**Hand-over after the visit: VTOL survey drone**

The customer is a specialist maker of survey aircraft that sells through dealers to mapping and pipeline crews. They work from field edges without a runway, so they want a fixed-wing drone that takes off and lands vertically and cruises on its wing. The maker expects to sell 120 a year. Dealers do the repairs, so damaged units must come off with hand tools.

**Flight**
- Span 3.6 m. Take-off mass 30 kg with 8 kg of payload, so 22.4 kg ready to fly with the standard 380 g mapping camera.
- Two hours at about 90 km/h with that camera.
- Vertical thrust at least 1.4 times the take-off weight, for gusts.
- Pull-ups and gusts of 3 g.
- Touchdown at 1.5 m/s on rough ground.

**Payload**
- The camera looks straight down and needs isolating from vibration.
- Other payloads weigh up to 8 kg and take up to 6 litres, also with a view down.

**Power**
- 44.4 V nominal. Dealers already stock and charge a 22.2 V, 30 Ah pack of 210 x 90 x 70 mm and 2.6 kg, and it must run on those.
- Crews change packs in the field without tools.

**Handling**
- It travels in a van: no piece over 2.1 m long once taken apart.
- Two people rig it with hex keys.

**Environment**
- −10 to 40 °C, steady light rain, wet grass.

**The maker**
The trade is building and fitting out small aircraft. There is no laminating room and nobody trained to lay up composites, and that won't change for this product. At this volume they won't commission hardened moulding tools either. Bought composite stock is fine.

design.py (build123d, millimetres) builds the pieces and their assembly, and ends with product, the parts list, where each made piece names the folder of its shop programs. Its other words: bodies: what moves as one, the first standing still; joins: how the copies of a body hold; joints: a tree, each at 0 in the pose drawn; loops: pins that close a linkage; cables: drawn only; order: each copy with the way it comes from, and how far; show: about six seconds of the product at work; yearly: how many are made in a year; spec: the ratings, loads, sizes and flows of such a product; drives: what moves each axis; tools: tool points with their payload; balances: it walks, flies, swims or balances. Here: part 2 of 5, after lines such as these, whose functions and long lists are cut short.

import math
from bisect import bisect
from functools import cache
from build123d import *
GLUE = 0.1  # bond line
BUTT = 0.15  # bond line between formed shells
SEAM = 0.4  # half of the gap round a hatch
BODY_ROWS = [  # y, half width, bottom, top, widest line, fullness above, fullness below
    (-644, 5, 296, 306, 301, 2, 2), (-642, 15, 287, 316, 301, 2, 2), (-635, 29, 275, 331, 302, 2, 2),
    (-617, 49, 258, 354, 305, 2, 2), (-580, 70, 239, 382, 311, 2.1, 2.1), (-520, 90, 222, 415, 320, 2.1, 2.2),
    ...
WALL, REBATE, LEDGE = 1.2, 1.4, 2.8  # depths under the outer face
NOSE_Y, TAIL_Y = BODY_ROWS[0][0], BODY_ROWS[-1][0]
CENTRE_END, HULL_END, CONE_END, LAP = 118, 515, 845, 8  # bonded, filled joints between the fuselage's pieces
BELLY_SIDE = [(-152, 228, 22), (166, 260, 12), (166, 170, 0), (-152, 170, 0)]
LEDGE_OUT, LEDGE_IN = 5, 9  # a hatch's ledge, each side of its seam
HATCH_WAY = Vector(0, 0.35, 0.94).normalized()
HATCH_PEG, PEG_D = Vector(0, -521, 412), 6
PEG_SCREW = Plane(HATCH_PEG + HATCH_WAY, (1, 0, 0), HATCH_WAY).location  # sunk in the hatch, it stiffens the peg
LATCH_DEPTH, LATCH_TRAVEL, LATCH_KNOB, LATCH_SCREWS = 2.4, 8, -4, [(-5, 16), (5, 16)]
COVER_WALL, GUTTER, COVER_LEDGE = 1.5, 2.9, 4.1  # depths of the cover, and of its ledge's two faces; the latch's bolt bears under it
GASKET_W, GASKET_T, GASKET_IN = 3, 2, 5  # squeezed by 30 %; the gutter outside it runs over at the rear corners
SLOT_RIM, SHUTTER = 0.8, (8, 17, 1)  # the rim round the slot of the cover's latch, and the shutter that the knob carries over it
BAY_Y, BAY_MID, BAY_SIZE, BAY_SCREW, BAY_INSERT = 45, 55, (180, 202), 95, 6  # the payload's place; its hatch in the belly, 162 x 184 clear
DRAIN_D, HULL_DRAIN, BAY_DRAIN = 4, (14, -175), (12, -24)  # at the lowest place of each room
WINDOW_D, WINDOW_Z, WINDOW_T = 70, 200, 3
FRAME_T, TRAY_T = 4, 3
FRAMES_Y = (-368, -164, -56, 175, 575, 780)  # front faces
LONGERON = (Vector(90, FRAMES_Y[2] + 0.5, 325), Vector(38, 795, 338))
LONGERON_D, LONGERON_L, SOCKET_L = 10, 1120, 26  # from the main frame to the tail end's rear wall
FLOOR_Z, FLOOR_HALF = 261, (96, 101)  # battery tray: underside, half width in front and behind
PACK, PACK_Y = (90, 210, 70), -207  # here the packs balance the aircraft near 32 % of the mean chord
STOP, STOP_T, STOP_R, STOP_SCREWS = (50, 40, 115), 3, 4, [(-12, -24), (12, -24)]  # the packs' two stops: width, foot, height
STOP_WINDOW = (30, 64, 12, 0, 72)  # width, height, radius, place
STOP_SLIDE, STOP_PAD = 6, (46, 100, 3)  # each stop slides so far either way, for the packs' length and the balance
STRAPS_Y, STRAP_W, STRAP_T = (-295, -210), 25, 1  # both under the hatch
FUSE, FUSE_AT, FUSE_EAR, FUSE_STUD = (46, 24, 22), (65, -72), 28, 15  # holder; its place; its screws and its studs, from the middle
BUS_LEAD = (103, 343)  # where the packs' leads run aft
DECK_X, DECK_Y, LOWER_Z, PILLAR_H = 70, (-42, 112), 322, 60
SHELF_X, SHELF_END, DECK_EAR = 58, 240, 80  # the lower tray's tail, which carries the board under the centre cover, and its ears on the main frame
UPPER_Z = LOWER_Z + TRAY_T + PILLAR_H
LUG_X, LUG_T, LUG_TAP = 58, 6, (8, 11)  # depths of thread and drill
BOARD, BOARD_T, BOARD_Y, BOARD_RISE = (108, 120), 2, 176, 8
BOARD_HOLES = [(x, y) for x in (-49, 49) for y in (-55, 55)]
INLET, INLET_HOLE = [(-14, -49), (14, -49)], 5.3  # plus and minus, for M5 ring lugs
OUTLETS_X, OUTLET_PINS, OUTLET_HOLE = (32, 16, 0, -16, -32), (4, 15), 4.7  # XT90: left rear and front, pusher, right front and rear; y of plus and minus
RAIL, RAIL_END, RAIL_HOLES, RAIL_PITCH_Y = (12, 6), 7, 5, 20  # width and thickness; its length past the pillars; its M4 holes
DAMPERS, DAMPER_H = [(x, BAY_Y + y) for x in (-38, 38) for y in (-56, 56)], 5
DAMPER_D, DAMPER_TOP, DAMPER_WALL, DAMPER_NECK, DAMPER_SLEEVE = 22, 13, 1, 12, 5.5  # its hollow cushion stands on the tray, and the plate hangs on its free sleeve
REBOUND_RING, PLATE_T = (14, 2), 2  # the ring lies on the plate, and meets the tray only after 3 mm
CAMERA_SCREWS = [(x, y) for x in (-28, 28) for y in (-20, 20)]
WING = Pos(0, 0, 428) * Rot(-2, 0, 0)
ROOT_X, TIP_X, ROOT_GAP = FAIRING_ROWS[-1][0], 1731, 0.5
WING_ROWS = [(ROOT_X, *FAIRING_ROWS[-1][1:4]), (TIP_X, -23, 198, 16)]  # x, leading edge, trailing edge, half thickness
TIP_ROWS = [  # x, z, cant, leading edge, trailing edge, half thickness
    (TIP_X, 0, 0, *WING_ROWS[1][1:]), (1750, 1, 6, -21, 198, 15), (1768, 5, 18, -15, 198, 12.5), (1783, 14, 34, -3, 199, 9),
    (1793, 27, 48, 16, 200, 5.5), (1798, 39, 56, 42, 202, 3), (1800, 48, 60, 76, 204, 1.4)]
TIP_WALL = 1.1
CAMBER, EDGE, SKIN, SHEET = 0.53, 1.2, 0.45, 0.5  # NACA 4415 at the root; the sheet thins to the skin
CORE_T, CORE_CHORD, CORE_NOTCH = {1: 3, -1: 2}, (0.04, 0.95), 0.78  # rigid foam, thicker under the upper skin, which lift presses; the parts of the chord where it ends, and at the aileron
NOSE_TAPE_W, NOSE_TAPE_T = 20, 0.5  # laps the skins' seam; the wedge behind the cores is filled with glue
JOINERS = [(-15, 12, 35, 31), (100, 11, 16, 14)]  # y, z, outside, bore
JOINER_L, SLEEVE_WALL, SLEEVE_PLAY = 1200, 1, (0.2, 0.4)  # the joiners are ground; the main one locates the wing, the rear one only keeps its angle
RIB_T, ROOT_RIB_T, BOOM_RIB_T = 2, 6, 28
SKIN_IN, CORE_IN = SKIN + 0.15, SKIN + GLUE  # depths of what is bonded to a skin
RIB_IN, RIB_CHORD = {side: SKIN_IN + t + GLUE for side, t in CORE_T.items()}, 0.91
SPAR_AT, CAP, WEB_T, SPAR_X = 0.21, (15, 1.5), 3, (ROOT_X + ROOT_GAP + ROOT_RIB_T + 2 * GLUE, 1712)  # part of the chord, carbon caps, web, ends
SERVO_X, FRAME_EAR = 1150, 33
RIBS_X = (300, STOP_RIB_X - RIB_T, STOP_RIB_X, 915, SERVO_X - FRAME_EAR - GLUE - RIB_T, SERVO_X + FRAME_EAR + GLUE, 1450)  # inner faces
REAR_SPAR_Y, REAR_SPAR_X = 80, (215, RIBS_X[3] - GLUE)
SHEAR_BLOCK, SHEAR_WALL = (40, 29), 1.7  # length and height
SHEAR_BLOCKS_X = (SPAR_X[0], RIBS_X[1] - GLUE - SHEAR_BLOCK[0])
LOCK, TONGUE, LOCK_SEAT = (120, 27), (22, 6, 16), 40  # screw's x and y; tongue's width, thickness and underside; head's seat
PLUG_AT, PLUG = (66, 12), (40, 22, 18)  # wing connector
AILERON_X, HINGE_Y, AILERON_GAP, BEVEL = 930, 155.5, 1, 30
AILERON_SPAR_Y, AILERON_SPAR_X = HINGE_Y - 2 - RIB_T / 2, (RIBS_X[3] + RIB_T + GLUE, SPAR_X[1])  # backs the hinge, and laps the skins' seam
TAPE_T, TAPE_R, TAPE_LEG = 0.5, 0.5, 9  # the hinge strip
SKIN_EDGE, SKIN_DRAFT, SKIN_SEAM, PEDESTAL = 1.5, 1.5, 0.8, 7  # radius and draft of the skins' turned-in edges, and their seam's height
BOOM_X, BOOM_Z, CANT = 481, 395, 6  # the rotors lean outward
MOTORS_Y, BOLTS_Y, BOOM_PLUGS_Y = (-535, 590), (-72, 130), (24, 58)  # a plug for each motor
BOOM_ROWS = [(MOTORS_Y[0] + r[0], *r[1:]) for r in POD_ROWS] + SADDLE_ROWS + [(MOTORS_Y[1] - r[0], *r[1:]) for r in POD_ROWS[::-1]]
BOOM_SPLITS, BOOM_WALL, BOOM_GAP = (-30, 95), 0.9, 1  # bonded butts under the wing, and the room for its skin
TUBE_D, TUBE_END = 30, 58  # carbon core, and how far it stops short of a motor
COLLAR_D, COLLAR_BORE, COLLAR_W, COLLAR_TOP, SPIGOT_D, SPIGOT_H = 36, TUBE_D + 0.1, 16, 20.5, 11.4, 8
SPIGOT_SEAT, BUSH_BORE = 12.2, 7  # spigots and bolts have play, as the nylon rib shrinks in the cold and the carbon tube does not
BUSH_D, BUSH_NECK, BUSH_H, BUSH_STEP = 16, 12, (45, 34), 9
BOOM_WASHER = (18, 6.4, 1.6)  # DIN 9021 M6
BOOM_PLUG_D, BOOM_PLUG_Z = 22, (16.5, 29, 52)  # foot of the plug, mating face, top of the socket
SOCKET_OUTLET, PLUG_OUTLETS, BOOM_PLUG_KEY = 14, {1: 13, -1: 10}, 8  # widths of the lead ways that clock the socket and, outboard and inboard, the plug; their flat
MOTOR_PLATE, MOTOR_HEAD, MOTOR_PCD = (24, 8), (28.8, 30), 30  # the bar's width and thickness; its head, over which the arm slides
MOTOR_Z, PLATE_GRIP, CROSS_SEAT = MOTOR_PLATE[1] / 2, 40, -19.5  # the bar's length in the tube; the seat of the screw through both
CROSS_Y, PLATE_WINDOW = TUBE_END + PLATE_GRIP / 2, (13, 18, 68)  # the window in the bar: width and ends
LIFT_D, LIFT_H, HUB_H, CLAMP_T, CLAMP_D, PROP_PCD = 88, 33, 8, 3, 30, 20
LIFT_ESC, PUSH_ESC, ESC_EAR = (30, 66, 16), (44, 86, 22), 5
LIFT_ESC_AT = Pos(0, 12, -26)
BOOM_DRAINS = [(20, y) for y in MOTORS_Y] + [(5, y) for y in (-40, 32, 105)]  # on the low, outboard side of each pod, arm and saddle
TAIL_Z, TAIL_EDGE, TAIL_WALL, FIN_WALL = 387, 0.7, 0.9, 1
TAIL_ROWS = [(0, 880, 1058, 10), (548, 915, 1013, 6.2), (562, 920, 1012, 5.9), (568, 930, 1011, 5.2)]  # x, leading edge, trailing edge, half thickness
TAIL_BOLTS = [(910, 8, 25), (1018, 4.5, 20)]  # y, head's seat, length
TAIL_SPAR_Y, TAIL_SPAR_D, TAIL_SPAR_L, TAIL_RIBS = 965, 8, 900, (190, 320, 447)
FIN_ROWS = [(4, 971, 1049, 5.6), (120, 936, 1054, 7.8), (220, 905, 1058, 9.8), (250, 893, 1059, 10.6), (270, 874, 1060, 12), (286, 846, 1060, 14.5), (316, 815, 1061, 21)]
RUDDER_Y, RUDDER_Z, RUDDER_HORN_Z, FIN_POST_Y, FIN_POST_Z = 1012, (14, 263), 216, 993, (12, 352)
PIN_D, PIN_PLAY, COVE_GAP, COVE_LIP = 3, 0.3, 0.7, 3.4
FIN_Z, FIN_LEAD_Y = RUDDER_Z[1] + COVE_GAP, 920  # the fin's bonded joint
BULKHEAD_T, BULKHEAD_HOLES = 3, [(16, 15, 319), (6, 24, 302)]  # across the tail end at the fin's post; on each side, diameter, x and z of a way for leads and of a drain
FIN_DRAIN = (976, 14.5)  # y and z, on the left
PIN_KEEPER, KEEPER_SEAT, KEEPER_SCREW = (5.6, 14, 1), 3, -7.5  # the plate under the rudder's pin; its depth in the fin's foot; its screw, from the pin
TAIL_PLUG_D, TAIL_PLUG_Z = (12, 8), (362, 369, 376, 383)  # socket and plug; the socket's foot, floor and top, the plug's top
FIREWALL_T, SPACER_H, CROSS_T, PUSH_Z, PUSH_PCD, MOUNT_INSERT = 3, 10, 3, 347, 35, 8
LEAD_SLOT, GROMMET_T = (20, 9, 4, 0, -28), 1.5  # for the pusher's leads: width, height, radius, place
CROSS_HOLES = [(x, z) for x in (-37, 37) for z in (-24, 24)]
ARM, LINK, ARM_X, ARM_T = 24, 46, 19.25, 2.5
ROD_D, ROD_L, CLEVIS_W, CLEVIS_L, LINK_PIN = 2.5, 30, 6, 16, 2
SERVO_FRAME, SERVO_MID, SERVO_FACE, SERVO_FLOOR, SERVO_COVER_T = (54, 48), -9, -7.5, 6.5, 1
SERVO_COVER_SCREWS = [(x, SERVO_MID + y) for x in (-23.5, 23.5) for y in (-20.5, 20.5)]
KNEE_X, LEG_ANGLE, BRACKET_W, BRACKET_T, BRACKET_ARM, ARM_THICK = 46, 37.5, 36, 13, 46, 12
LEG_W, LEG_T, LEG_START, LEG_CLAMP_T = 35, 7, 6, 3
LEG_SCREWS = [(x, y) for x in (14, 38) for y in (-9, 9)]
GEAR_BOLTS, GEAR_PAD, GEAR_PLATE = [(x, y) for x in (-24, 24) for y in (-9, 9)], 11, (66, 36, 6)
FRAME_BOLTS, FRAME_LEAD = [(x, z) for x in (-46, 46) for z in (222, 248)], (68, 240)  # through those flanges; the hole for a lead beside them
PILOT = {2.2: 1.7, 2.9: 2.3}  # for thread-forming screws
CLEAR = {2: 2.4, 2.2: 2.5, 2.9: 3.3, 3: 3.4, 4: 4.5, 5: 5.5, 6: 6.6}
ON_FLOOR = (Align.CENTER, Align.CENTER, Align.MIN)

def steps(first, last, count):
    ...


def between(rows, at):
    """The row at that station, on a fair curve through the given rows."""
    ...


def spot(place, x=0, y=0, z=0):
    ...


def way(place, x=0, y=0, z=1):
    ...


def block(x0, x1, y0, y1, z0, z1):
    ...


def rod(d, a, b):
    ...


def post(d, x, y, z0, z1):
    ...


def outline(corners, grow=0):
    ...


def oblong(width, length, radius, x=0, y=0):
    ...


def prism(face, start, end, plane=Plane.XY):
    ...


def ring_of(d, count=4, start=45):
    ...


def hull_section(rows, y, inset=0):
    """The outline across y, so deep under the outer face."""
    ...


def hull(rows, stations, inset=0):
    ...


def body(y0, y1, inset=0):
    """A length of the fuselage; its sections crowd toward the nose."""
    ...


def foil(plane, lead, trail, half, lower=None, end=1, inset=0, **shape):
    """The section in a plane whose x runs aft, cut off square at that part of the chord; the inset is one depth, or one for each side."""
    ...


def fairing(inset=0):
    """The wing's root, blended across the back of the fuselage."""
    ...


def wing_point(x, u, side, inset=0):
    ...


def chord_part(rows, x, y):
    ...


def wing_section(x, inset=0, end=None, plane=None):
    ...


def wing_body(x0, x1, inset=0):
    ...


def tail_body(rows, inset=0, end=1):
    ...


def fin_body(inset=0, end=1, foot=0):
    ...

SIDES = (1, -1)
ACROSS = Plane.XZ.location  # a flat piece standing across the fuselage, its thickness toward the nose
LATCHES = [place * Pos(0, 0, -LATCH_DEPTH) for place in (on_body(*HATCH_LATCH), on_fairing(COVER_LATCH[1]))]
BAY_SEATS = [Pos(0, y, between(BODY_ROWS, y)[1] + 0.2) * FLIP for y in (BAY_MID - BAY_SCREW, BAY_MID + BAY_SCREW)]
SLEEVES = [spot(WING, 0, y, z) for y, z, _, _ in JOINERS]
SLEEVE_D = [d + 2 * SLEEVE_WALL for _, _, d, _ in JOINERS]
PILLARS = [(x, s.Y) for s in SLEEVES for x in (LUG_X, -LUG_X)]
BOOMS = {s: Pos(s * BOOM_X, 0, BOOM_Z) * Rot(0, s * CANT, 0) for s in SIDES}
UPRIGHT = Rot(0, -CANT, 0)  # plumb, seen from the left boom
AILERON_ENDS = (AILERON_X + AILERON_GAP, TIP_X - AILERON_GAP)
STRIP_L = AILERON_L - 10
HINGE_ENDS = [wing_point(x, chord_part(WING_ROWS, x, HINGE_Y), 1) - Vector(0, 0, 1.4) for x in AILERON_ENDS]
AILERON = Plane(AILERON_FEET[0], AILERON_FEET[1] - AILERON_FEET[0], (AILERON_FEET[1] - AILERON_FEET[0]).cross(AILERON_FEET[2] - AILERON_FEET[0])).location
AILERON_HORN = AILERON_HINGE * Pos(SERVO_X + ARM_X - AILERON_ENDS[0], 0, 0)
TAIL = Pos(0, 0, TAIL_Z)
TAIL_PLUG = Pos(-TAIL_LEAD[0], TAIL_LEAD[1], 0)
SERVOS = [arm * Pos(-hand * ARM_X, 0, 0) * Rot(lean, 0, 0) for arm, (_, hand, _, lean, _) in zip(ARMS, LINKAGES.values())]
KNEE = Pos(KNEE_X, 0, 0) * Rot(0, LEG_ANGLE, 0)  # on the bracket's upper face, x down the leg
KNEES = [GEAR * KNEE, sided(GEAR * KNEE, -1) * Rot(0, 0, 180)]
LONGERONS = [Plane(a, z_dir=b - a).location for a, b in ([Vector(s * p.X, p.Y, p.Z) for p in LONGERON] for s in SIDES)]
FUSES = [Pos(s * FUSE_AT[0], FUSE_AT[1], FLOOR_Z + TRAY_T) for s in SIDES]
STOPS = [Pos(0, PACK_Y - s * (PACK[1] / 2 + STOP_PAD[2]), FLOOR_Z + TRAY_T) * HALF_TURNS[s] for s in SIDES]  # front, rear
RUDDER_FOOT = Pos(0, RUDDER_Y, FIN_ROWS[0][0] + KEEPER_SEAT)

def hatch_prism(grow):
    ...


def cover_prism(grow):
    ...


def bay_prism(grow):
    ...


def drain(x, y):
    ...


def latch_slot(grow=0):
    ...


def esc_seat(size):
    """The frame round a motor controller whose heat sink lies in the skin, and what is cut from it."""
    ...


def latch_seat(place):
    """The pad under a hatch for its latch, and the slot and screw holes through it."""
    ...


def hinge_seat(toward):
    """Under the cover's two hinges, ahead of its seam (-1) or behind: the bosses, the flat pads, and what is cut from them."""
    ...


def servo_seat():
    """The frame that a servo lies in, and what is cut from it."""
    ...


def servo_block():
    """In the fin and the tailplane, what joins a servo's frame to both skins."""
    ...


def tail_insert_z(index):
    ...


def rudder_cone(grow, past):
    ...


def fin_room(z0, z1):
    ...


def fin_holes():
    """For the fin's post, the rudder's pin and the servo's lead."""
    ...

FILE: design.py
def make_tail_end():
    """The end of the fuselage, with the fin's root and bulkhead, the tailplane's deck, and sockets for the longerons at both its ends."""
    root = [(-80, *between(TAIL_ROWS[:2], 80)), TAIL_ROWS[0], (80, *between(TAIL_ROWS[:2], 80))]
    deck = [TAIL * tail_body(root, -2.2), block(-70, 70, TAIL_ROWS[0][1] - 3, TAIL_Y + 1, TAIL_Z - 3, 400)]
    deck += [post(14, 0, y, tail_insert_z(i) - 14, 400) for i, (y, _, _) in enumerate(TAIL_BOLTS)]
    deck.append(TAIL_PLUG * post(TAIL_PLUG_D[0] + 4, 0, 0, TAIL_PLUG_Z[1], 400))
    socket = post(TAIL_SPAR_D + 4, 0, FIN_POST_Y, FIN_Z, 400)
    ways = [rod(d, (s * x, FIN_POST_Y - BULKHEAD_T, z), (s * x, FIN_POST_Y + BULKHEAD_T, z)) for d, x, z in BULKHEAD_HOLES for s in SIDES]
    deck.append(block(-70, 70, FIN_POST_Y - BULKHEAD_T / 2, FIN_POST_Y + BULKHEAD_T / 2, FIN_Z, 400) - ways)
    deck += [rod(11, (x, TAIL_Y - 14, PUSH_Z + z), (x, TAIL_Y, PUSH_Z + z)) for x, z in CROSS_HOLES]
    for tube, s in zip(LONGERONS, SIDES):
        front, rear = (longeron_at(y) for y in (CONE_END + 8, TAIL_Y - SOCKET_L + 2))
        for at in (front, rear):  # each socket is webbed to the side, the floor and the roof
            start = (at - LONGERON[0]).length
            deck += [tube * post(LONGERON_D + 5, 0, 0, start, start + SOCKET_L), block(*sorted((s * at.X, s * 70)), at.Y + 1, at.Y + SOCKET_L - 1, at.Z - 1.5, at.Z + 1.5),
                     block(s * at.X - 1.5, s * at.X + 1.5, at.Y + 1, at.Y + SOCKET_L - 1, FIN_Z, 400)]
        deck.append(block(*sorted((s * front.X, s * 70)), front.Y + 1, front.Y + 3, FIN_Z, 400))
    with BuildPart() as part:
        add(fin_body() & block(-30, 30, CONE_END, TAIL_Y, FIN_Z, 400))
        add(fin_room(FIN_Z + 3, 400) & block(-30, 30, FIN_ROWS[3][1], FIN_POST_Y - TAIL_SPAR_D, 0, 400), mode=Mode.SUBTRACT)  # solid round the post
        add([body(CONE_END, TAIL_Y), body(CONE_END - LAP, CONE_END + 1, REBATE)])
        add([body(CONE_END + 5, TAIL_Y - 3, WALL) - [*deck, socket], body(CONE_END - LAP - 1, CONE_END + 6, LEDGE + 0.2)], mode=Mode.SUBTRACT)
        add([TAIL * tail_body(root, -0.15), block(-70, 70, TAIL_ROWS[0][1] - 0.3, TAIL_Y + 1, TAIL_Z - 0.4, 400)], mode=Mode.SUBTRACT)
        add([post(d, 0, y, tail_insert_z(i) - depth, 400) for i, (y, _, _) in enumerate(TAIL_BOLTS) for d, depth in ((6, 8), (5.5, 15))], mode=Mode.SUBTRACT)
        add([*fin_holes(), TAIL_PLUG * post(TAIL_PLUG_D[0] + 2 * GLUE, 0, 0, TAIL_PLUG_Z[0], 400)], mode=Mode.SUBTRACT)
        add([rod(d, (x, TAIL_Y - depth, PUSH_Z + z), (x, TAIL_Y + 1, PUSH_Z + z)) for x, z in CROSS_HOLES for d, depth in ((5, MOUNT_INSERT), (CLEAR[4], 12))],
            mode=Mode.SUBTRACT)
        add([tube * post(LONGERON_D + 3 * GLUE, 0, 0, 0, LONGERON_L + 5) for tube in LONGERONS], mode=Mode.SUBTRACT)
        add(Pos(0, TAIL_Y, PUSH_Z) * ACROSS * prism(outline(oblong(*LEAD_SLOT)), -1, 5), mode=Mode.SUBTRACT)
    return part.part


def keeper_outline(grow=0):
    return outline(oblong(*PIN_KEEPER[:2], 2, y=KEEPER_SCREW / 2), grow)


def make_pin_keeper():
    """Let into the fin's foot and screwed to it, so that the rudder's pin stays in when the shoe is worn or off"""
    with BuildPart() as part:
        with BuildSketch():
            add(keeper_outline())
            with Locations((0, KEEPER_SCREW)):
                Circle(CLEAR[2.2] / 2, mode=Mode.SUBTRACT)
        extrude(amount=PIN_KEEPER[2])
    return part.part


def make_fin():
    frame, servo_cuts = servo_seat()
    with BuildPart() as part:
        add(fin_body() & block(-30, 30, CONE_END, TAIL_Y, 0, FIN_Z))
        add(fin_room(0, FIN_Z - 3) - [SERVOS[3] * servo_block(), block(-20, 20, FIN_POST_Y - 13, RUDDER_Y, 0, 40)], mode=Mode.SUBTRACT)
        add(SERVOS[3] * (frame & block(-40, 40, -40, 40, -10, -5)))
        add(fin_holes() + [SERVOS[3] * cut for cut in servo_cuts], mode=Mode.SUBTRACT)
        add([rudder_cone(COVE_GAP, COVE_GAP), block(-20, 20, RUDDER_Y - COVE_LIP, 1100, RUDDER_Z[0] - COVE_GAP, 400)], mode=Mode.SUBTRACT)
        add([RUDDER_FOOT * prism(keeper_outline(0.2), -KEEPER_SEAT - 1, 0), RUDDER_FOOT * post(PILOT[2.2], 0, KEEPER_SCREW, -1, 7)], mode=Mode.SUBTRACT)
        add(rod(DRAIN_D, (0, *FIN_DRAIN), (20, *FIN_DRAIN)), mode=Mode.SUBTRACT)
    return part.part


def make_front_hatch():
    pad, latch_cuts = latch_seat(LATCHES[0])
    with BuildPart() as part:
        add(body(-570, -120))
        add(body(-575, -115, WALL) - pad, mode=Mode.SUBTRACT)
        add(hatch_prism(-SEAM), mode=Mode.INTERSECT)
        add(rod(PEG_D, HATCH_PEG - HATCH_WAY * 10, HATCH_PEG + HATCH_WAY * 8) & body(-570, -470, WALL / 2))
        add([*latch_cuts, PEG_SCREW * post(4.4, 0, 0, 0, 10), PEG_SCREW * post(PILOT[2.2], 0, 0, -12, 1)], mode=Mode.SUBTRACT)
    return part.part


def make_centre_cover():
    pad, latch_cuts = latch_seat(LATCHES[1])
    bosses, pads, hinge_cuts = hinge_seat(1)
    clear_of_ledge = block(-100, 100, LEDGE_IN + 1, 100, 400, 500)
    with BuildPart() as part:
        add(fairing())
        add(fairing(COVER_WALL) - [pad, *[boss & clear_of_ledge for boss in bosses]], mode=Mode.SUBTRACT)
        add(cover_prism(-SEAM) & WING * block(-150, 150, -20, 300, 5, 80), mode=Mode.INTERSECT)
        add([p & clear_of_ledge for p in pads])
        add(LATCHES[1] * prism(latch_slot(1.2), 1, LATCH_DEPTH + SLOT_RIM))
        add(latch_cuts + hinge_cuts, mode=Mode.SUBTRACT)
    return part.part


def make_cover_gasket():
    """Sponge tape, stuck on the ledge all round, at its free thickness"""
    with BuildPart() as part:
        add(cover_prism(-GASKET_IN) - cover_prism(-GASKET_IN - GASKET_W))
        add(WING * block(-150, 150, -20, 300, 5, 80), mode=Mode.INTERSECT)
        add(fairing(GUTTER - GLUE / 2 - GASKET_T), mode=Mode.INTERSECT)
        add(fairing(GUTTER - GLUE / 2), mode=Mode.SUBTRACT)
    return part.part


def make_latch_shutter():
    width, length, thickness = SHUTTER
    with BuildPart() as part:
        with BuildSketch():
            with Locations((0, -LATCH_TRAVEL / 2)):
                SlotOverall(length, width, rotation=90)
            Circle(1.5 + GLUE / 2, mode=Mode.SUBTRACT)
        extrude(amount=thickness)
    return part.part


def make_payload_hatch():
    front, back = (BAY_MID - s * BAY_SIZE[1] / 2 for s in SIDES)
    with BuildPart() as part:
        add(body(front - 5, back + 5))
        add(body(front - 10, back + 10, WALL) - post(WINDOW_D + 5, 0, BAY_Y, 180, WINDOW_Z + WINDOW_T + 2), mode=Mode.SUBTRACT)
        add(bay_prism(-SEAM), mode=Mode.INTERSECT)
        add([post(WINDOW_D + 1, 0, BAY_Y, WINDOW_Z + 2, 220), post(WINDOW_D - 10, 0, BAY_Y, 180, 220), drain(*BAY_DRAIN)], mode=Mode.SUBTRACT)
        add([seat * post(d, 0, 0, z, 5) for seat in BAY_SEATS for d, z in ((6.2, 0), (CLEAR[3], -5))], mode=Mode.SUBTRACT)
    return part.part


def body_outline(y, inset):
    return Plane.XZ.offset(-y).to_local_coords(Face(hull_section(BODY_ROWS, y, inset)))


def longeron_at(y):
    a, b = LONGERON
    return a + (b - a) * ((y - a.Y) / (b.Y - a.Y))


def make_frame(index):
    y = FRAMES_Y[index]
    narrow = y if index == 0 else y + FRAME_T
    half, bottom, top, mid = between(BODY_ROWS, narrow)[:4]
    tube = longeron_at(y + FRAME_T / 2)
    with BuildPart() as part:
        with BuildSketch():
            add(body_outline(narrow, WALL + GLUE))
            if index < 4:  # open on top, for the batteries and the trays
                add(outline(oblong(300, 300, 0, y=(FLOOR_Z, FLOOR_Z, 368, 368)[index] + 150)), mode=Mode.SUBTRACT)
            if index == 2:
                add(outline(oblong(132, 300, 8, y=FLOOR_Z + 150)), mode=Mode.SUBTRACT)
                with Locations([(s * BUS_LEAD[0], BUS_LEAD[1]) for s in SIDES]):
                    Circle(6, mode=Mode.SUBTRACT)
            if index == 3:  # the lower tray's tail lies on the bar between these two
                add([outline(oblong(2 * SHELF_X + 14, 100, 3, y=LOWER_Z - GLUE + 50)), outline(oblong(130, 70, 30, y=LOWER_Z - 50))], mode=Mode.SUBTRACT)
            if index == 2:  # it stands on the belly panel, and takes the legs' load from it
                add(outline(oblong(300, 100, 0, y=between(BELLY_SIDE[:2], y)[0] + LAP + 1 - 50)) - body_outline(narrow, LEDGE + GLUE), mode=Mode.SUBTRACT)
            else:  # clear of the keel's seam
                add(outline(oblong(100, 20, 0, y=bottom - 6)), mode=Mode.SUBTRACT)
            if index == 0:
                with Locations((-40, 238), (40, 238)):
                    Circle(10, mode=Mode.SUBTRACT)
            if index in (1, 2):  # the legs' two frames
                for d, places in ((CLEAR[4], FRAME_BOLTS), (12, [(s * FRAME_LEAD[0], FRAME_LEAD[1]) for s in SIDES])):
                    with Locations(places):
                        Circle(d / 2, mode=Mode.SUBTRACT)
            if index > 3:
                add(outline(oblong(100, 20, 0, y=top + 4)), mode=Mode.SUBTRACT)
                with Locations((0, (top + bottom) / 2)):
                    SlotOverall(top - bottom - 30, 2 * tube.X - 22, rotation=90, mode=Mode.SUBTRACT)
            if index > 1:
                with Locations([(s * tube.X, tube.Z) for s in SIDES]):
                    Circle(LONGERON_D / 2 + 0.25, mode=Mode.SUBTRACT)
        extrude(amount=FRAME_T, dir=(0, 0, 1))
    return part.part


def make_battery_tray():
    front, back = FRAMES_Y[0], FRAMES_Y[2] - GLUE
    narrow, wide = FLOOR_HALF
    with BuildPart() as part:
        with BuildSketch():
            add(outline([(-narrow, front, 6), (narrow, front, 6), (wide, -290, 100), (wide, back, 4), (-wide, back, 4), (-wide, -290, 100)]))
            with Locations([(s * (PACK[0] + 1), y) for s in SIDES for y in STRAPS_Y]):
                SlotOverall(STRAP_W + 6, 4, rotation=90, mode=Mode.SUBTRACT)
            with Locations([(x, y) for x in (-62, -21, 21, 62) for y in (-280, -205)]):
                SlotOverall(62, 24, rotation=90, mode=Mode.SUBTRACT)
            holes = [(d, [spot(stop, *at) for at in STOP_SCREWS]) for d, stop in zip((8, CLEAR[4]), STOPS)]  # in front, room for the screws' retainers
            for d, places in (*holes, (CLEAR[3], [spot(fuse, s * FUSE_EAR) for fuse in FUSES for s in SIDES])):
                with Locations([(p.X, p.Y) for p in places]):
                    Circle(d / 2, mode=Mode.SUBTRACT)
        extrude(amount=TRAY_T)
    return part.part


def stop_slots():
    with BuildSketch() as sketch:
        with Locations(STOP_SCREWS):
            SlotCenterToCenter(2 * STOP_SLIDE, CLEAR[4], rotation=90)
    return sketch.sketch


def make_battery_stop():
    width, foot, height = STOP
    with BuildPart() as part:
        with BuildSketch(Plane.YZ):
            add(outline([(-foot, 0, 0), (0, 0, STOP_R + STOP_T), (0, height, 0), (-STOP_T, height, 0), (-STOP_T, STOP_T, STOP_R), (-foot, STOP_T, 0)]))
        extrude(amount=width / 2, both=True)
        fillet(part.edges().filter_by(Axis.Y).group_by(Axis.Z)[-1] + part.edges().filter_by(Axis.Z).group_by(Axis.Y)[0], 6)
        extrude(stop_slots(), STOP_T, dir=(0, 0, 1), mode=Mode.SUBTRACT)
        add(prism(outline(oblong(*STOP_WINDOW)), 0, STOP_T, Plane.XZ), mode=Mode.SUBTRACT)
    return part.part


def make_stop_pad():
    with BuildPart() as part:
        with BuildSketch():
            RectangleRounded(*STOP_PAD[:2], 4)
        extrude(amount=STOP_PAD[2])
    return part.part


def make_nut_plate():
    with BuildPart() as part:
        with BuildSketch():
            RectangleRounded(40, 16, 4)
            with Locations([(x, 0) for x, _ in STOP_SCREWS]):
                Circle(2, mode=Mode.SUBTRACT)
        extrude(amount=LUG_T)
    return part.part


def make_deck(lower):
    """One of the two avionics trays that hang from the wing sleeves"""
    (front, back), holes = DECK_Y, [(CLEAR[3], PILLARS)]
    corners = [(DECK_X, front, 10), (DECK_X, back, 8)]
    slots = [(x, 42, 84, 10) for x in (-42, -12, 12, 42)]
    if lower:
        holes += [(DAMPER_NECK, DAMPERS), (CLEAR[3], [(x, BOARD_Y + y) for x, y in BOARD_HOLES])]
        corners = [(DECK_EAR, FRAMES_Y[2] + FRAME_T + GLUE, 0), (DECK_EAR, front - 4, 2), (DECK_X, front, 4), corners[1]]
        corners += [(SHELF_X, back + 10, 8), (SHELF_X, SHELF_END, 8)]
        slots = [(0, 55, 90, 30)] + [(x, BOARD_Y, 104, 22) for x in (-28, 0, 28)]
    with BuildPart() as part:
        with BuildSketch():
            add(outline(corners + [(-x, y, radius) for x, y, radius in corners[::-1]]))
            for d, places in holes:
                with Locations(places):
                    Circle(d / 2, mode=Mode.SUBTRACT)
            for x, y, length, width in slots:
                with Locations((x, y)):
                    SlotOverall(length, width, rotation=90, mode=Mode.SUBTRACT)
        extrude(amount=TRAY_T)
    return part.part


def lug_height(index):
    return SLEEVES[index].Z - UPPER_Z - TRAY_T


def make_tray_lug(index):
    with BuildPart() as part:
        with BuildSketch() as sketch:
            Rectangle(14, lug_height(index), align=(Align.CENTER, Align.MIN))
            with Locations((0, lug_height(index))):
                Circle(SLEEVE_D[index] / 2 + 5)
                fillet([v for v in sketch.vertices() if abs(abs(v.X) - 7) < 0.01 and v.Y > 1], 6)
                Circle(SLEEVE_D[index] / 2 + GLUE, mode=Mode.SUBTRACT)
        extrude(amount=LUG_T)
        add([rod(d, (0, 0, LUG_T / 2), (0, depth, LUG_T / 2)) for d, depth in zip((3, 2.5), LUG_TAP)], mode=Mode.SUBTRACT)
    return part.part


def rail_holes():
    return [(0, BAY_Y + RAIL_PITCH_Y * (k - (RAIL_HOLES - 1) / 2)) for k in range(RAIL_HOLES)]


def make_payload_rail():
    """The hard point for a heavy payload; the pillars' screws hang it from the wing's sleeves"""
    (width, thickness), (front, back) = RAIL, (sleeve.Y for sleeve in SLEEVES)
    with BuildPart() as part:
        with BuildSketch():
            with Locations((0, (front + back) / 2)):
                RectangleRounded(width, back - front + 2 * RAIL_END, 4)
            for d, places in ((CLEAR[3], [(0, front), (0, back)]), (4, rail_holes())):
                with Locations(places):
                    Circle(d / 2, mode=Mode.SUBTRACT)
        extrude(amount=thickness)
    return part.part


def make_payload_plate():
    """The damped plate of the mapping camera"""
    with BuildPart() as part:
        with BuildSketch():
            RectangleRounded(90, 126, 7)
            with Locations([(x, y - BAY_Y) for x, y in DAMPERS] + CAMERA_SCREWS):
                Circle(CLEAR[3] / 2, mode=Mode.SUBTRACT)
            RectangleRounded(42, 40, 8, mode=Mode.SUBTRACT)
            with Locations((0, -42), (0, 42)):
                RectangleRounded(58, 28, 8, mode=Mode.SUBTRACT)
        extrude(amount=PLATE_T)
    return part.part


def make_distribution_board():
    with BuildPart() as part:
        with BuildSketch():
            RectangleRounded(*BOARD, 4)
            with Locations(BOARD_HOLES):
                Circle(1.6, mode=Mode.SUBTRACT)
            for d, places in ((INLET_HOLE, INLET), (OUTLET_HOLE, [(x, y) for x in OUTLETS_X for y in OUTLET_PINS])):
                with Locations(places):
                    Circle(d / 2, mode=Mode.SUBTRACT)
        extrude(amount=BOARD_T)
    return part.part


def make_firewall():
    with BuildPart() as part:
        with BuildSketch():
            add(body_outline(TAIL_Y, 0.3).moved(Pos(0, -PUSH_Z)))
            add(outline(oblong(200, 100, 0, y=TAIL_Z - 1 - PUSH_Z + 50)), mode=Mode.SUBTRACT)
            add(outline(oblong(*LEAD_SLOT), GROMMET_T), mode=Mode.SUBTRACT)
            add(outline(oblong(54, 34, 12, y=4)), mode=Mode.SUBTRACT)
            with Locations(CROSS_HOLES):
                Circle(CLEAR[4] / 2, mode=Mode.SUBTRACT)
        extrude(amount=FIREWALL_T, dir=(0, 0, 1))
    return part.part


def make_cross_mount():
    x, z = CROSS_HOLES[-1]
    with BuildPart() as part:
        with BuildSketch():
            Circle(PUSH_PCD / 2 + 7)
            for s in SIDES:
                SlotCenterToCenter(2 * math.hypot(x, z), 13, rotation=s * math.degrees(math.atan2(z, x)))
            with Locations(CROSS_HOLES + ring_of(PUSH_PCD, start=0)):
                Circle(CLEAR[4] / 2, mode=Mode.SUBTRACT)
            Circle(8, mode=Mode.SUBTRACT)
        extrude(amount=CROSS_T)
    return part.part


def make_tube(outside, bore, length):
    with BuildPart() as part:
        Cylinder(outside / 2, length, align=ON_FLOOR)
        if bore:
            Hole(bore / 2)
    return part.part


def make_joiner(index):
    _, _, outside, bore = JOINERS[index]
    with BuildPart() as part:
        add(make_tube(outside, bore, JOINER_L))
        chamfer(part.edges().filter_by(GeomType.CIRCLE).group_by(SortBy.RADIUS)[-1], (outside - bore) / 4)  # lead-in
    return part.part


def make_wear_shoe():
    with BuildPart() as part:
        with BuildSketch():
            add(Face(foil(Plane((0, 0, 0), (0, 1, 0)), *FIN_ROWS[0][1:], end=0.86)))
        extrude(amount=FIN_ROWS[0][0], dir=(0, 0, 1))
    return part.part


def bracket_outline():
    slope = math.radians(LEG_ANGLE)
    crotch = spot(KNEE, (BRACKET_T - ARM_THICK * math.cos(slope)) / math.sin(slope), 0, -ARM_THICK)
    corners = [(spot(KNEE), 8), (spot(KNEE, BRACKET_ARM), 1), (spot(KNEE, BRACKET_ARM, 0, -ARM_THICK), 1), (crotch, 6)]
    return outline([(p.X, p.Z, radius) for p, radius in corners[::-1]] + [(-p.X, p.Z, radius) for p, radius in corners])


def make_leg_bracket():
    with BuildPart() as part:
        with BuildSketch(Plane.XZ):
            add(bracket_outline())
        extrude(amount=BRACKET_W / 2, both=True)
        add([post(CLEAR[5], x, y, -BRACKET_T - 1, 1) for x, y in GEAR_BOLTS], mode=Mode.SUBTRACT)
        add([Rot(0, 0, turn) * KNEE * post(CLEAR[5], x, y, -ARM_THICK - 1, 1) for turn in (0, 180) for x, y in LEG_SCREWS], mode=Mode.SUBTRACT)
    return part.part


def leg_screw_holes():
    return [Pos(x, y) * Face(Wire.make_circle(CLEAR[5] / 2)) for x, y in LEG_SCREWS]


def make_leg():
    """A stock leaf spring, sawn and drilled by its supplier."""
    under = KNEES[0] * Pos(0, 0, -ARM_THICK - LEG_T)
    toe, heel = (spot(under, 0, y).Z / -way(under, 1, 0, 0).Z for y in (-LEG_W / 2, LEG_W / 2))  # its end lies level on the floor
    with BuildPart() as part:
        with BuildSketch():
            add(outline([(LEG_START, -LEG_W / 2, 2), (toe, -LEG_W / 2, 2), (heel, LEG_W / 2, 2), (LEG_START, LEG_W / 2, 2)]))
            add(leg_screw_holes(), mode=Mode.SUBTRACT)
        extrude(amount=LEG_T)
    return part.part


def make_leg_clamp():
    """It spreads the nuts' load over the leg's root"""
    middle = (LEG_START + BRACKET_ARM) / 2
    with BuildPart() as part:
        with BuildSketch():
            with Locations((middle, 0)):
                RectangleRounded(BRACKET_ARM - LEG_START, LEG_W, 6)
                SlotOverall(24, 9, rotation=90, mode=Mode.SUBTRACT)
            add(leg_screw_holes(), mode=Mode.SUBTRACT)
        extrude(amount=LEG_CLAMP_T)
    return part.part


def make_leg_plate():
    with BuildPart() as part:
        with BuildSketch():
            RectangleRounded(*GEAR_PLATE[:2], 5)
            Circle(11, mode=Mode.SUBTRACT)
            with Locations(GEAR_BOLTS):
                Circle(2.5, mode=Mode.SUBTRACT)
        extrude(amount=GEAR_PLATE[2])
    return part.part


# ---------------------------------------------------------------- wing
def drafted(corners, side, grow):
    """A prism on the chord plane that widens toward that side."""
    reach = 50
    widest = outline(corners, grow + reach * math.tan(math.radians(SKIN_DRAFT))).moved(Pos(0, 0, side * reach))
    return Solid.extrude_taper(widest if widest.normal_at().Z * side < 0 else -widest, (0, 0, -2 * side * reach), SKIN_DRAFT)

def skin_section(x, side, inset):
    """One face of the wing at that depth, on a pedestal beyond the chord plane."""
    points = [wing_point(x, 1.03 * (1 - math.cos(math.radians(a))), side, inset) for a in steps(0, 90, 18)]
    lean = math.tan(math.radians(SKIN_DRAFT))
    feet = [Vector(x, y, -side * PEDESTAL) for y in (points[-1].Y, points[0].Y - lean * PEDESTAL)]
    rise = Vector(0, lean, side) * (points[1] - points[0]).length
    curve = Edge.make_spline(points, [rise, points[-1] - points[-2]], parameters=list(range(len(points))), scale=False)
    return Wire([curve, *Wire.make_polygon([points[-1], *feet, points[0]], close=False).edges()])


def servo_well():
    centre = spot(WING.inverse() * SERVOS[0], 0, SERVO_MID, -6)
    return oblong(*SERVO_FRAME, 4, centre.X, centre.Y)


def skin_form(side, inset, x0, x1):
    """What a skin is formed over, or its outside: with the aileron's notch and, underneath, the servo's well."""
    def trailing_edge(x):
        (xa, _, a, _), (xb, _, b, _) = WING_ROWS
        return a + (b - a) * (x - xa) / (xb - xa) + 0.5

    wall_y = HINGE_Y - TAPE_R - TAPE_T + 0.2
    plan = [(0, -300, 0), (1900, -300, 0), (1900, wall_y, 0), (AILERON_X, wall_y, 3), (AILERON_X, trailing_edge(AILERON_X), 6), (0, trailing_edge(0), 0)]
    with BuildPart() as form:
        add(Solid.make_loft([skin_section(x, side, inset) for x in steps(x0, x1, 12)]))
        add(drafted(plan, -side, -inset) - [drafted(servo_well(), side, inset + 0.7)] * (side < 0), mode=Mode.INTERSECT)
        face = max(form.faces(), key=lambda f: f.area * (f.normal_at().Z * side > 0.5))
        fillet([e for e in face.edges() if e.center().Y > 0 and x0 + 1 < e.center().X < x1 - 1], SKIN_EDGE - inset)
    return form.part


def skin_holes(side):
    """Diameter and y of the plumb holes over the boom."""
    if side > 0:
        return [(BOOM_WASHER[0] + 1, y) for y in BOLTS_Y]
    return [(BUSH_D + 0.5, y) for y in BOLTS_Y] + [(BOOM_PLUG_D + 4, y) for y in BOOM_PLUGS_Y]


def plumb(y):
    """The place on the boom's axis under that station, seen from the wing."""
    return WING.inverse() * Pos(BOOM_X, y, BOOM_Z)


@cache
def make_skin(side):
    with BuildPart() as part:
        add(skin_form(side, 0, ROOT_X + ROOT_GAP, TIP_X - BUTT))
        add(skin_form(side, SKIN, ROOT_X - 1, TIP_X + 1), mode=Mode.SUBTRACT)
        split(bisect_by=Plane.XY.offset(SKIN_SEAM + side * BUTT / 2), keep=Keep.TOP if side > 0 else Keep.BOTTOM)
        add([plumb(y) * post(d, 0, 0, 0, 90) for d, y in skin_holes(side)], mode=Mode.SUBTRACT)
    return part.part


def round_wing(x, at, depth):
    """A point under the skin; at is the root of the part of the chord, and negative underneath."""
    return wing_point(x, at * at, math.copysign(1, at), depth)


def lining(ends_x, first, last, outer, inner):
    """A layer between two depths under the skin, and between two places round the wing."""
    def section(x):
        a, b = ([round_wing(x, at, depth) for at in steps(first, last, 16)] for depth in (outer, inner))
        return Wire([Edge.make_spline(a, parameters=list(range(17))), Edge.make_line(a[-1], b[-1]),
                     Edge.make_spline(b[::-1], parameters=list(range(17))), Edge.make_line(b[0], a[0])])

    return Solid.make_loft([section(x) for x in steps(*ends_x, 4)])


@cache
def make_core(side):
    first, last, notch = (side * math.sqrt(u) for u in (*CORE_CHORD, CORE_NOTCH))
    with BuildPart() as part:
        add(lining(SPAR_X, first, last, CORE_IN, CORE_IN + CORE_T[side]))
        add(lining((AILERON_SPAR_X[0] - GLUE, TIP_X), notch, side, 0, CORE_IN + CORE_T[side] + 1), mode=Mode.SUBTRACT)
        for d, y in skin_holes(side):
            u = chord_part(WING_ROWS, BOOM_X, spot(plumb(y), 0, 0, 45 + 18 * side).Y)
            outer, inner = (wing_point(BOOM_X, u, side, depth) for depth in (-3, 8))
            add(rod(d + 2, outer, inner), mode=Mode.SUBTRACT)
        if side < 0:
            add(prism(outline(servo_well(), 2.5), -30, 10), mode=Mode.SUBTRACT)
    return part.part


@cache
def make_nose_tape():  # glass cloth
    reach = math.sqrt(CORE_CHORD[0])
    with BuildPart() as part:
        add(lining(SPAR_X, -reach, reach, SKIN_IN, SKIN_IN + NOSE_TAPE_T))
        add(rod(NOSE_TAPE_W - NOSE_TAPE_T, *[round_wing(x, 0, SKIN_IN) for x in (ROOT_X, TIP_X)]), mode=Mode.INTERSECT)
    return part.part


@cache
def make_wing_tip():
    def section(x, z, cant, lead, trail, half, **shape):
        plane = Plane((x, 0, z), (0, 1, 0), (math.cos(math.radians(cant)), 0, math.sin(math.radians(cant))))
        return foil(plane, lead, trail, half, camber=CAMBER, edge=EDGE * (0.5 + half / 32), **shape)

    spigot = [wing_section(x, SKIN_IN, chord_part(WING_ROWS, x, HINGE_Y - 5)) for x in (SPAR_X[1] + 2, TIP_X + 1)]
    mouth = [section(x, *TIP_ROWS[0][1:], inset=SKIN_IN + TIP_WALL, end=0.76) for x in (SPAR_X[1], TIP_X + 4)]
    room = [(TIP_X + 2, *TIP_ROWS[0][1:]), *TIP_ROWS[1:4], (*TIP_ROWS[4][:3], TIP_ROWS[4][3] + 8, *TIP_ROWS[4][4:])]
    with BuildPart() as part:
        add(Solid.make_loft([section(*row) for row in TIP_ROWS]))
        add(Solid.make_loft(spigot))
        add(Solid.make_loft(mouth), mode=Mode.SUBTRACT)
        add(Solid.make_loft([section(*row, inset=TIP_WALL, end=0.9) for row in room]), mode=Mode.SUBTRACT)
    return part.part


def spar_line(side, depth):
    return [wing_point(x, SPAR_AT, side, depth) for x in SPAR_X]


def spar_at(x, side, depth):
    a, b = spar_line(side, depth)
    return a + (b - a) * ((x - a.X) / (b.X - a.X))


CAP_IN = {side: depth + GLUE for side, depth in RIB_IN.items()}  # depth of a cap's outer face


def cap_place(side):
    a, b = spar_line(side, CAP_IN[side] + CAP[1] / 2)
    x = sum(SPAR_X) / 2
    across = wing_point(x, SPAR_AT + 0.01, side) - wing_point(x, SPAR_AT - 0.01, side)
    return Plane((a + b) / 2, b - a, (b - a).cross(across)).location


def make_spar_cap():
    with BuildPart() as part:
        Box(SPAR_X[1] - SPAR_X[0], *CAP)
    return part.part


def web_place():
    a, b = spar_line(-1, 0)
    along = Vector(b.X - a.X, b.Y - a.Y, 0).normalized()
    return Plane((a.X, a.Y, 0), along, along.cross(Vector(0, 0, 1))).location


def web_middle(x):
    return (spar_at(x, 1, 0).Z + spar_at(x, -1, 0).Z) / 2


def make_spar_web():
    def along(x):
        return (x - SPAR_X[0]) / way(web_place(), 1, 0, 0).X

    lower, upper = (spar_line(side, CAP_IN[side] + CAP[1] + gap) for side, gap in ((-1, 0.2), (1, 0.4)))
    slots = [(x, x + RIB_T) for x in RIBS_X[3:]] + [(BOOM_X - BOOM_RIB_T / 2, BOOM_X + BOOM_RIB_T / 2)]  # whole at the joiner's end
    with BuildPart() as part:
        with BuildSketch():
            add(outline([(along(p.X), p.Z, 0) for p in (*lower, *upper[::-1])]))
            for x0, x1 in slots:
                add(outline(oblong(x1 - x0 + 0.5, 40, 0, along((x0 + x1) / 2), web_middle(x0) + 19.9)), mode=Mode.SUBTRACT)
            for x in range(660, 1700, 60):
                if all(x < x0 - 22 or x > x1 + 22 for x0, x1 in slots):
                    with Locations((along(x), web_middle(x))):
                        SlotOverall(30, 10, mode=Mode.SUBTRACT)
        extrude(amount=WEB_T / 2, both=True)
    return part.part


def depth_at(x, y, side, inset):
    """The height of the wing's upper or lower face over that point, so deep under it."""
    return wing_point(x, chord_part(WING_ROWS, x, y), side, inset).Z


def rear_spar_middle(x):
    return sum(depth_at(x, REAR_SPAR_Y, side, 0) for side in SIDES) / 2


def plain_spar(ends_x, y, inset):
    """The outline of a spar that runs straight along x."""
    with BuildSketch() as sketch:
        with BuildLine():
            top, bottom = ([(x, depth_at(x, y + RIB_T / 2, side, inset[side])) for x in steps(*ends_x, 2)] for side in SIDES)
            Polyline(*top, *bottom[::-1], close=True)
        make_face()
    return sketch.face()


def make_rear_spar():
    """It halves the skins' widest panels"""
    slots = [(RIBS_X[0], RIB_T), (BOOM_X - BOOM_RIB_T / 2, BOOM_RIB_T), (RIBS_X[1], 2 * RIB_T)]
    with BuildPart() as part:
        with BuildSketch():
            add(plain_spar(REAR_SPAR_X, REAR_SPAR_Y, RIB_IN))
            for x, width in slots:
                add(outline(oblong(width + 0.5, 40, 0, x + width / 2, rear_spar_middle(x) + 19.9)), mode=Mode.SUBTRACT)
            for x in (255, 345, 415, 547, 655, 725, 795, 865):
                with Locations((x, rear_spar_middle(x))):
                    SlotOverall(54, 16, mode=Mode.SUBTRACT)
        extrude(amount=RIB_T / 2, both=True)
    return part.part


def make_aileron_spar():
    with BuildPart() as part:
        extrude(plain_spar(AILERON_SPAR_X, AILERON_SPAR_Y, dict.fromkeys(SIDES, SKIN_IN + 0.05)), RIB_T / 2, both=True)
    return part.part


def make_shear_block(index):
    """It rings the main sleeve and ties it to the spar's web, at the root (0) or at the joiner's end; about the sleeve's axis"""
    (length, height), x0 = SHEAR_BLOCK, SHEAR_BLOCKS_X[index]
    inner, outer = (spar_at(x, -1, 0).Y + WEB_T / 2 + 2 * GLUE - JOINERS[0][0] for x in (x0, x0 + length))
    with BuildPart() as part:
        with BuildSketch():
            Polygon((0, inner), (length, outer), (length, 0), (0, 0), align=None)
            Polygon((3, inner + 2.2), (length - 3, outer + 1.8), (length - 3, 0), (3, 0), align=None, mode=Mode.SUBTRACT)
        extrude(amount=height / 2, both=True)
        add(rod(SLEEVE_D[0] + 2 * GLUE + 2 * SHEAR_WALL, (0, 0, 0), (length, 0, 0)))
        add(rod(SLEEVE_D[0] + 2 * GLUE, (0, 0, 0), (length, 0, 0)), mode=Mode.SUBTRACT)
    return part.part


def rib_sketch(x0, thickness, start, end, lighten=True):
    """A rib's outline on the cores, between two places along y, with its notches for the spars and its holes for sleeves and leads."""
    x1, xm = x0 + thickness, x0 + thickness / 2
    sweep = 0.07 * thickness + 0.3
    with BuildSketch() as sketch:
        add(Face(wing_section(x1, RIB_IN, RIB_CHORD, Plane.XY)))
        add(outline(oblong(end - start, 100, 0, (start + end) / 2)), mode=Mode.INTERSECT)
        for side in SIDES:
            seat, lean = spar_at(x1, side, CAP_IN[side] + CAP[1] + 0.15), way(cap_place(side), 0, 1, 0)
            with Locations(Pos(spar_at(xm, side, CAP_IN[side]).Y, seat.Z) * Rot(0, 0, math.degrees(math.atan2(lean.Z, lean.Y))) * Pos(0, side * 5)):
                Rectangle(CAP[0] + sweep + 0.6, 10, mode=Mode.SUBTRACT)
        with Locations((spar_at(xm, -1, 0).Y, web_middle(x0) - 19.9)):
            Rectangle(WEB_T + sweep, 40, mode=Mode.SUBTRACT)
        if x0 < REAR_SPAR_X[1]:
            with Locations((REAR_SPAR_Y, rear_spar_middle(x0) - 19.9)):
                Rectangle(RIB_T + 0.3, 40, mode=Mode.SUBTRACT)
        if x0 < JOINER_L / 2:
            add(sleeve_holes(), mode=Mode.SUBTRACT)
        for u in ((0.49,) if x0 < RIBS_X[3] else (0.36, 0.5)) * lighten:
            top, bottom = wing_point(x1, u, 1), wing_point(x1, u, -1)
            with Locations((top.Y, (top.Z + bottom.Z) / 2)):
                Circle((top.Z - bottom.Z) / 2 - RIB_IN[1] - 5, mode=Mode.SUBTRACT)
    return sketch.face()


def sleeve_holes():
    return [Pos(y, z) * Face(Wire.make_circle(d / 2 + GLUE)) for (y, z, _, _), d in zip(JOINERS, SLEEVE_D)]


def rib_nose(x):
    """Where a rib that crosses the spar starts: behind the nose tape."""
    return wing_point(x, CORE_CHORD[0], 1, RIB_IN[1]).Y


def make_rib(index):
    """Those beside the joiner start behind the web, which they leave whole"""
    x, x1 = RIBS_X[index], RIBS_X[index] + RIB_T
    behind_web = spar_at(x1, -1, 0).Y + WEB_T / 2 + GLUE
    start = (behind_web, JOINERS[0][0] + 10, behind_web)[index] if index < 3 else rib_nose(x1)
    end = WING_ROWS[0][2] if x < AILERON_X else AILERON_SPAR_Y - RIB_T / 2 - GLUE
    with BuildPart() as part:
        extrude(rib_sketch(x, RIB_T, start, end), RIB_T, dir=(0, 0, 1))
    return part.part


def make_root_rib():
    with BuildPart() as part:
        with BuildSketch():
            add(Face(wing_section(ROOT_X + ROOT_GAP + ROOT_RIB_T, SKIN_IN, 0.94, Plane.XY)))
            add(sleeve_holes(), mode=Mode.SUBTRACT)
            add(outline(oblong(TONGUE[0] + 2 * GLUE, TONGUE[1] + 2 * GLUE, 0, LOCK[1], TONGUE[2] + TONGUE[1] / 2)), mode=Mode.SUBTRACT)
            add(outline(oblong(PLUG[0] + 2 * GLUE, PLUG[1] + 2 * GLUE, 0, *PLUG_AT)), mode=Mode.SUBTRACT)
            for y, z, length, height in ((-104, 7, 46, 20), (145, 9, 48, 12)):
                with Locations((y, z)):
                    SlotOverall(length, height, mode=Mode.SUBTRACT)
        extrude(amount=ROOT_RIB_T, dir=(0, 0, 1))
    return part.part


def socket_outlet(grow, reach, foot):
    """Where the leads leave a boom's socket, inboard."""
    half, top = SOCKET_OUTLET / 2 + grow, BOOM_PLUG_Z[2] - 1 + grow
    return prism(outline([(-half, foot, 0), (half, foot, 0), (half, top, 4), (-half, top, 4)]), -reach, 0, Plane.YZ)


@cache
def make_boom_rib():
    """The hard point over the boom; each bolt holds it between its bush's shoulder and its washer"""
    centred, outer = Pos(-BOOM_X, 0, 0), BOOM_X + BOOM_RIB_T / 2
    spar_y = spar_at(BOOM_X, 1, 0).Y
    pocket = prism(Face(wing_section(outer, {side: depth + 1.6 for side, depth in RIB_IN.items()}, 0.83, Plane.XY)), -BOOM_RIB_T, BOOM_RIB_T, Plane.YZ)
    solid = [block(-1, 1, -300, 300, -50, 50), *[block(-30, 30, y - w, y + w, -50, 50) for y, w in ((spar_y, 4.5), (REAR_SPAR_Y, 3))]]  # its web, and bosses
    solid += [block(-30, 30, spar_y - CAP[0] / 2 - 4, spar_y + CAP[0] / 2 + 4, *sorted((spar_at(BOOM_X, side, RIB_IN[side] + 4.5).Z, side * 50))) for side in SIDES]
    solid += [rod(d + 4, (-30, y, z), (30, y, z)) for (y, z, _, _), d in zip(JOINERS, SLEEVE_D)]
    solid += [centred * plumb(y) * post(d, 0, 0, 0, 90) for d, places in ((BUSH_D + 5, BOLTS_Y), (BOOM_PLUG_D + 3, BOOM_PLUGS_Y)) for y in places]
    solid.append(block(BOOM_RIB_T / 2 - 3, 30, BOOM_PLUGS_Y[0] - 14, BOOM_PLUGS_Y[1] + 12, -50, 50))  # the outboard wall, which carries the load past the sockets
    with BuildPart() as part:
        extrude(Plane.YZ * rib_sketch(outer - BOOM_RIB_T, BOOM_RIB_T, rib_nose(outer), wing_point(outer, 0.84, 1).Y, False), BOOM_RIB_T / 2, both=True)
        add(pocket - solid, mode=Mode.SUBTRACT)
        for y, height in zip(BOLTS_Y, BUSH_H):
            top = COLLAR_TOP + height
            add(centred * plumb(y) * post(BOOM_WASHER[0], 0, 0, top - BUSH_STEP, top))  # through core and skin
            add([centred * plumb(y) * post(d + 2 * GLUE, 0, 0, 0, z) for d, z in ((BUSH_D, top - BUSH_STEP), (BUSH_NECK, 90))], mode=Mode.SUBTRACT)
        for y in BOOM_PLUGS_Y:
            add(centred * plumb(y) * post(BOOM_PLUG_D + 2 * GLUE, 0, 0, 0, BOOM_PLUG_Z[2]), mode=Mode.SUBTRACT)
            add(centred * plumb(y) * socket_outlet(0, BOOM_RIB_T, 0), mode=Mode.SUBTRACT)  # open below, so that the socket goes in with its leads on
        add([rod(d, (-20, y, z), (20, y, z)) for d, y, z in ((7, sum(BOOM_PLUGS_Y) / 2, 13), (14, -94, 5))], mode=Mode.SUBTRACT)
    return part.part


def bush_profile(index):
    """Radius and height of the corners of a boom bolt's bush."""
    h, step = BUSH_H[index], BUSH_H[index] - BUSH_STEP
    outside = [(BUSH_D / 2 - 0.3, 0), (BUSH_D / 2, 0.3), (BUSH_D / 2, step - 0.5), (BUSH_D / 2 - 0.5, step), (BUSH_NECK / 2, step), (BUSH_NECK / 2, h - 0.5),
               (BUSH_NECK / 2 - 0.5, h)]
    bore = SPIGOT_SEAT / 2
    return outside + [(BUSH_BORE / 2, h), (BUSH_BORE / 2, SPIGOT_H + 1), (bore, SPIGOT_H + 1), (bore, 0.5), (bore + 0.5, 0)]


def make_bush(index):
    with BuildPart() as part:
        with BuildSketch(Plane.XZ):
            Polygon(*bush_profile(index), align=None)
        revolve(axis=Axis.Z)
    return part.part


def make_lock_tongue():
    half, shoulder = TONGUE[0] / 2, ROOT_X + ROOT_GAP + ROOT_RIB_T - LOCK[0]
    with BuildPart() as part:
        with BuildSketch():
            add(outline([(-8, -half, 4), (shoulder, -half, 0), (shoulder, -half - 5, 0), (shoulder + 8, -half - 5, 2),
                         (shoulder + 8, half + 5, 2), (shoulder, half + 5, 0), (shoulder, half, 0), (-8, half, 4)]))
            Circle(2.5, mode=Mode.SUBTRACT)
        extrude(amount=TONGUE[1])
    return part.part


def aileron_section(end):
    """The corners at one end of the left aileron, which lies on its flat underside: the foot and head of the bevel, three points of the top, the trailing edge."""
    x = AILERON_ENDS[end]
    local = Plane(AILERON).to_local_coords
    axis = local(HINGE_ENDS[end])
    lean, reach = math.radians(BEVEL), TAPE_R + TAPE_T + GLUE
    head = (axis.Y + reach * math.cos(lean), axis.Z + reach * math.sin(lean))
    top = [local(wing_point(x, u, 1)) for u in steps(chord_part(WING_ROWS, x, HINGE_Y + 1), 1, 2)]
    corners = [(head[0] + head[1] * math.tan(lean), 0), head, (head[0], top[0].Z), *[(p.Y, p.Z) for p in top[1:]], (top[2].Y, 0)]
    return [Vector(x - AILERON_ENDS[0], y, z) for y, z in corners]


@cache
def make_aileron():
    with BuildPart() as part:
        for end in (0, 1):
            foot, head, *top, trail = [(p.Y, p.Z) for p in aileron_section(end)]
            with BuildSketch(Plane.YZ.offset(aileron_section(end)[0].X)):
                with BuildLine():
                    Polyline(top[2], trail, foot, head, top[0])
                    ThreePointArc(*top)
                make_face()
        loft(ruled=True)
    return part.part


def tape_angles():
    """How far the hinge strip's legs lean from upright: on the wing's wall, and on the aileron's bevel."""
    tilt = way(AILERON, 0, 1, 0)
    return SKIN_DRAFT, BEVEL + math.degrees(math.atan2(tilt.Z, tilt.Y))


def make_hinge_strip():  # aramid cloth
    fixed, moving = (math.radians(a) for a in tape_angles())
    with BuildPart() as part:
        with BuildSketch(Plane.YZ):
            with BuildLine():
                ends = []
                for r in (TAPE_R, TAPE_R + TAPE_T):
                    a, b = Vector(-r * math.cos(fixed), -r * math.sin(fixed)), Vector(r * math.cos(moving), r * math.sin(moving))
                    ends.append([p + Vector(math.sin(t), -math.cos(t)) * TAPE_LEG for p, t in ((a, fixed), (b, moving))])
                    Line(ends[-1][0], a)
                    ThreePointArc(a, (0, r), b)
                    Line(b, ends[-1][1])
                for inner, outer in zip(*ends):
                    Line(inner, outer)
            make_face()
        extrude(amount=STRIP_L / 2, both=True)
    return part.part


def make_aileron_horn():
    foot = Plane(AILERON_HORN.inverse() * AILERON)
    y0, y1 = 14, 38
    z0, z1 = (foot.origin.Z - (foot.z_dir.Y * (y - foot.origin.Y) - foot.z_dir.X * foot.origin.X) / foot.z_dir.Z - GLUE for y in (y0, y1))
    with BuildPart() as part:
        with BuildSketch(Plane.YZ):
            Polygon((y0, z0 - 2), (y1, z1 - 2), (y1, z1), (y0, z0), align=None)
        extrude(amount=8, both=True)
        with BuildSketch(Plane.YZ):
            Polygon((0, -ARM - 3), (8, -ARM - 3), (y1, z1 - 1), (y0, z0 - 1), (0, -ARM + 3), align=None)
            with Locations((0, -ARM)):
                Circle(3)
                Circle(LINK_PIN / 2 + 0.1, mode=Mode.SUBTRACT)
        extrude(amount=ARM_T / 2, both=True)
    return part.part


def make_servo_frame():
    frame, cuts = servo_seat()
    with BuildPart() as part:
        add(frame)
        add(block(-FRAME_EAR, FRAME_EAR, SERVO_MID - 18, SERVO_MID + 18, 1, SERVO_FLOOR))  # ears, bonded to the ribs
        add(cuts, mode=Mode.SUBTRACT)
    return part.part


def make_servo_cover():
    with BuildPart() as part:
        with BuildSketch():
            add(outline(oblong(*SERVO_FRAME, 4, y=SERVO_MID), -0.1))
            with Locations((ARM_X, 0)):
                SlotOverall(17, 4, rotation=90, mode=Mode.SUBTRACT)
            with Locations(SERVO_COVER_SCREWS):
                Circle(CLEAR[2.2] / 2, mode=Mode.SUBTRACT)
        extrude(amount=SERVO_COVER_T / 2, both=True)
    return part.part


# ---------------------------------------------------------------- booms
def boom_part(stations, pod=None):
    """A length of the left boom, hollow round its carbon core and shaped to the wing's underside."""
    y0, y1 = stations[0], stations[-1]
    open_ends = [y + s for y, s in ((y0, -1), (y1, 1)) if y in BOOM_SPLITS]
    inside = sorted([y for y in stations if MOTORS_Y[0] - 72 < y < MOTORS_Y[1] + 72 and y not in BOOM_SPLITS] + open_ends)
    wing, roof = (BOOMS[1].inverse() * WING * wing_body(BOOM_X - 50, BOOM_X + 50, -gap) for gap in (BOOM_GAP, BOOM_GAP + BOOM_WALL))
    lead_ways = [block(*sorted((s * 17, s * 25.5)), *MOTORS_Y, -8, 10) for s in SIDES]
    webs = [block(-35, 35, y - 2.5, y + 2.5, -30, 40) - lead_ways for y in BOOM_SPLITS] + [UPRIGHT * post(BOOM_PLUG_D + 3, 0, y, 15, 40) for y in BOOM_PLUGS_Y]
    cuts = [rod(TUBE_D + 2 * GLUE, (0, MOTORS_Y[0] + TUBE_END - 0.5, 0), (0, MOTORS_Y[1] - TUBE_END + 0.5, 0))]
    cuts += [UPRIGHT * block(-COLLAR_D / 2 - GLUE, COLLAR_D / 2 + GLUE, y - COLLAR_W / 2 - GLUE, y + COLLAR_W / 2 + GLUE, 0, 50) for y in BOLTS_Y]
    for y in BOOM_PLUGS_Y:  # each plug's seat, and the ways on both sides for its leads, which clock it
        cuts.append(UPRIGHT * post(BOOM_PLUG_D + 2 * GLUE, 0, y, BOOM_PLUG_Z[0], 50))
        cuts += [UPRIGHT * block(*sorted((s * 8, s * 19)), y - width / 2, y + width / 2, 6, 50) for s, width in PLUG_OUTLETS.items()]
    cuts += [post(DRAIN_D, x, y, -30, -17) for x, y in BOOM_DRAINS if y0 < y < y1]
    if pod:
        esc_frame, esc_cuts = esc_seat(LIFT_ESC)
        head, floor = MOTOR_HEAD[0] / 2 + 0.3, MOTOR_Z - 0.3
        webs += [pod * w for w in (post(LIFT_D + 3 + 2 * BOOM_WALL, 0, 0, floor - BOOM_WALL, 30), block(-17, 17, CROSS_Y - 5.5, CROSS_Y + 5.5, -30, 30), LIFT_ESC_AT * esc_frame)]
        cuts += [pod * post(d, 0, 0, z, 40) for d, z in ((LIFT_D + 3, floor), (LIFT_D - 22, 0))]  # the motor's well
        cuts += [pod * block(-head, head, 0, TUBE_END, -MOTOR_Z - 0.3, MOTOR_Z + 0.3), *[pod * LIFT_ESC_AT * cut for cut in esc_cuts]]
        cuts += [pod * post(d, 0, CROSS_Y, -30, z) for d, z in ((8.2, CROSS_SEAT), (CLEAR[4], TUBE_D / 2 + 1.5))]
    with BuildPart() as part:
        add(hull(BOOM_ROWS, stations))
        add(hull(BOOM_ROWS, inside, BOOM_WALL) - [roof, *webs], mode=Mode.SUBTRACT)
        add([wing, *cuts], mode=Mode.SUBTRACT)
    return part.part


POD_STATIONS = (-81, -78, -74, -69, -62, -54, -45, -34, -22, -10, 3, 16, 30, 44, 58, 73, 89, 106, 125, *range(146, 315, 24))
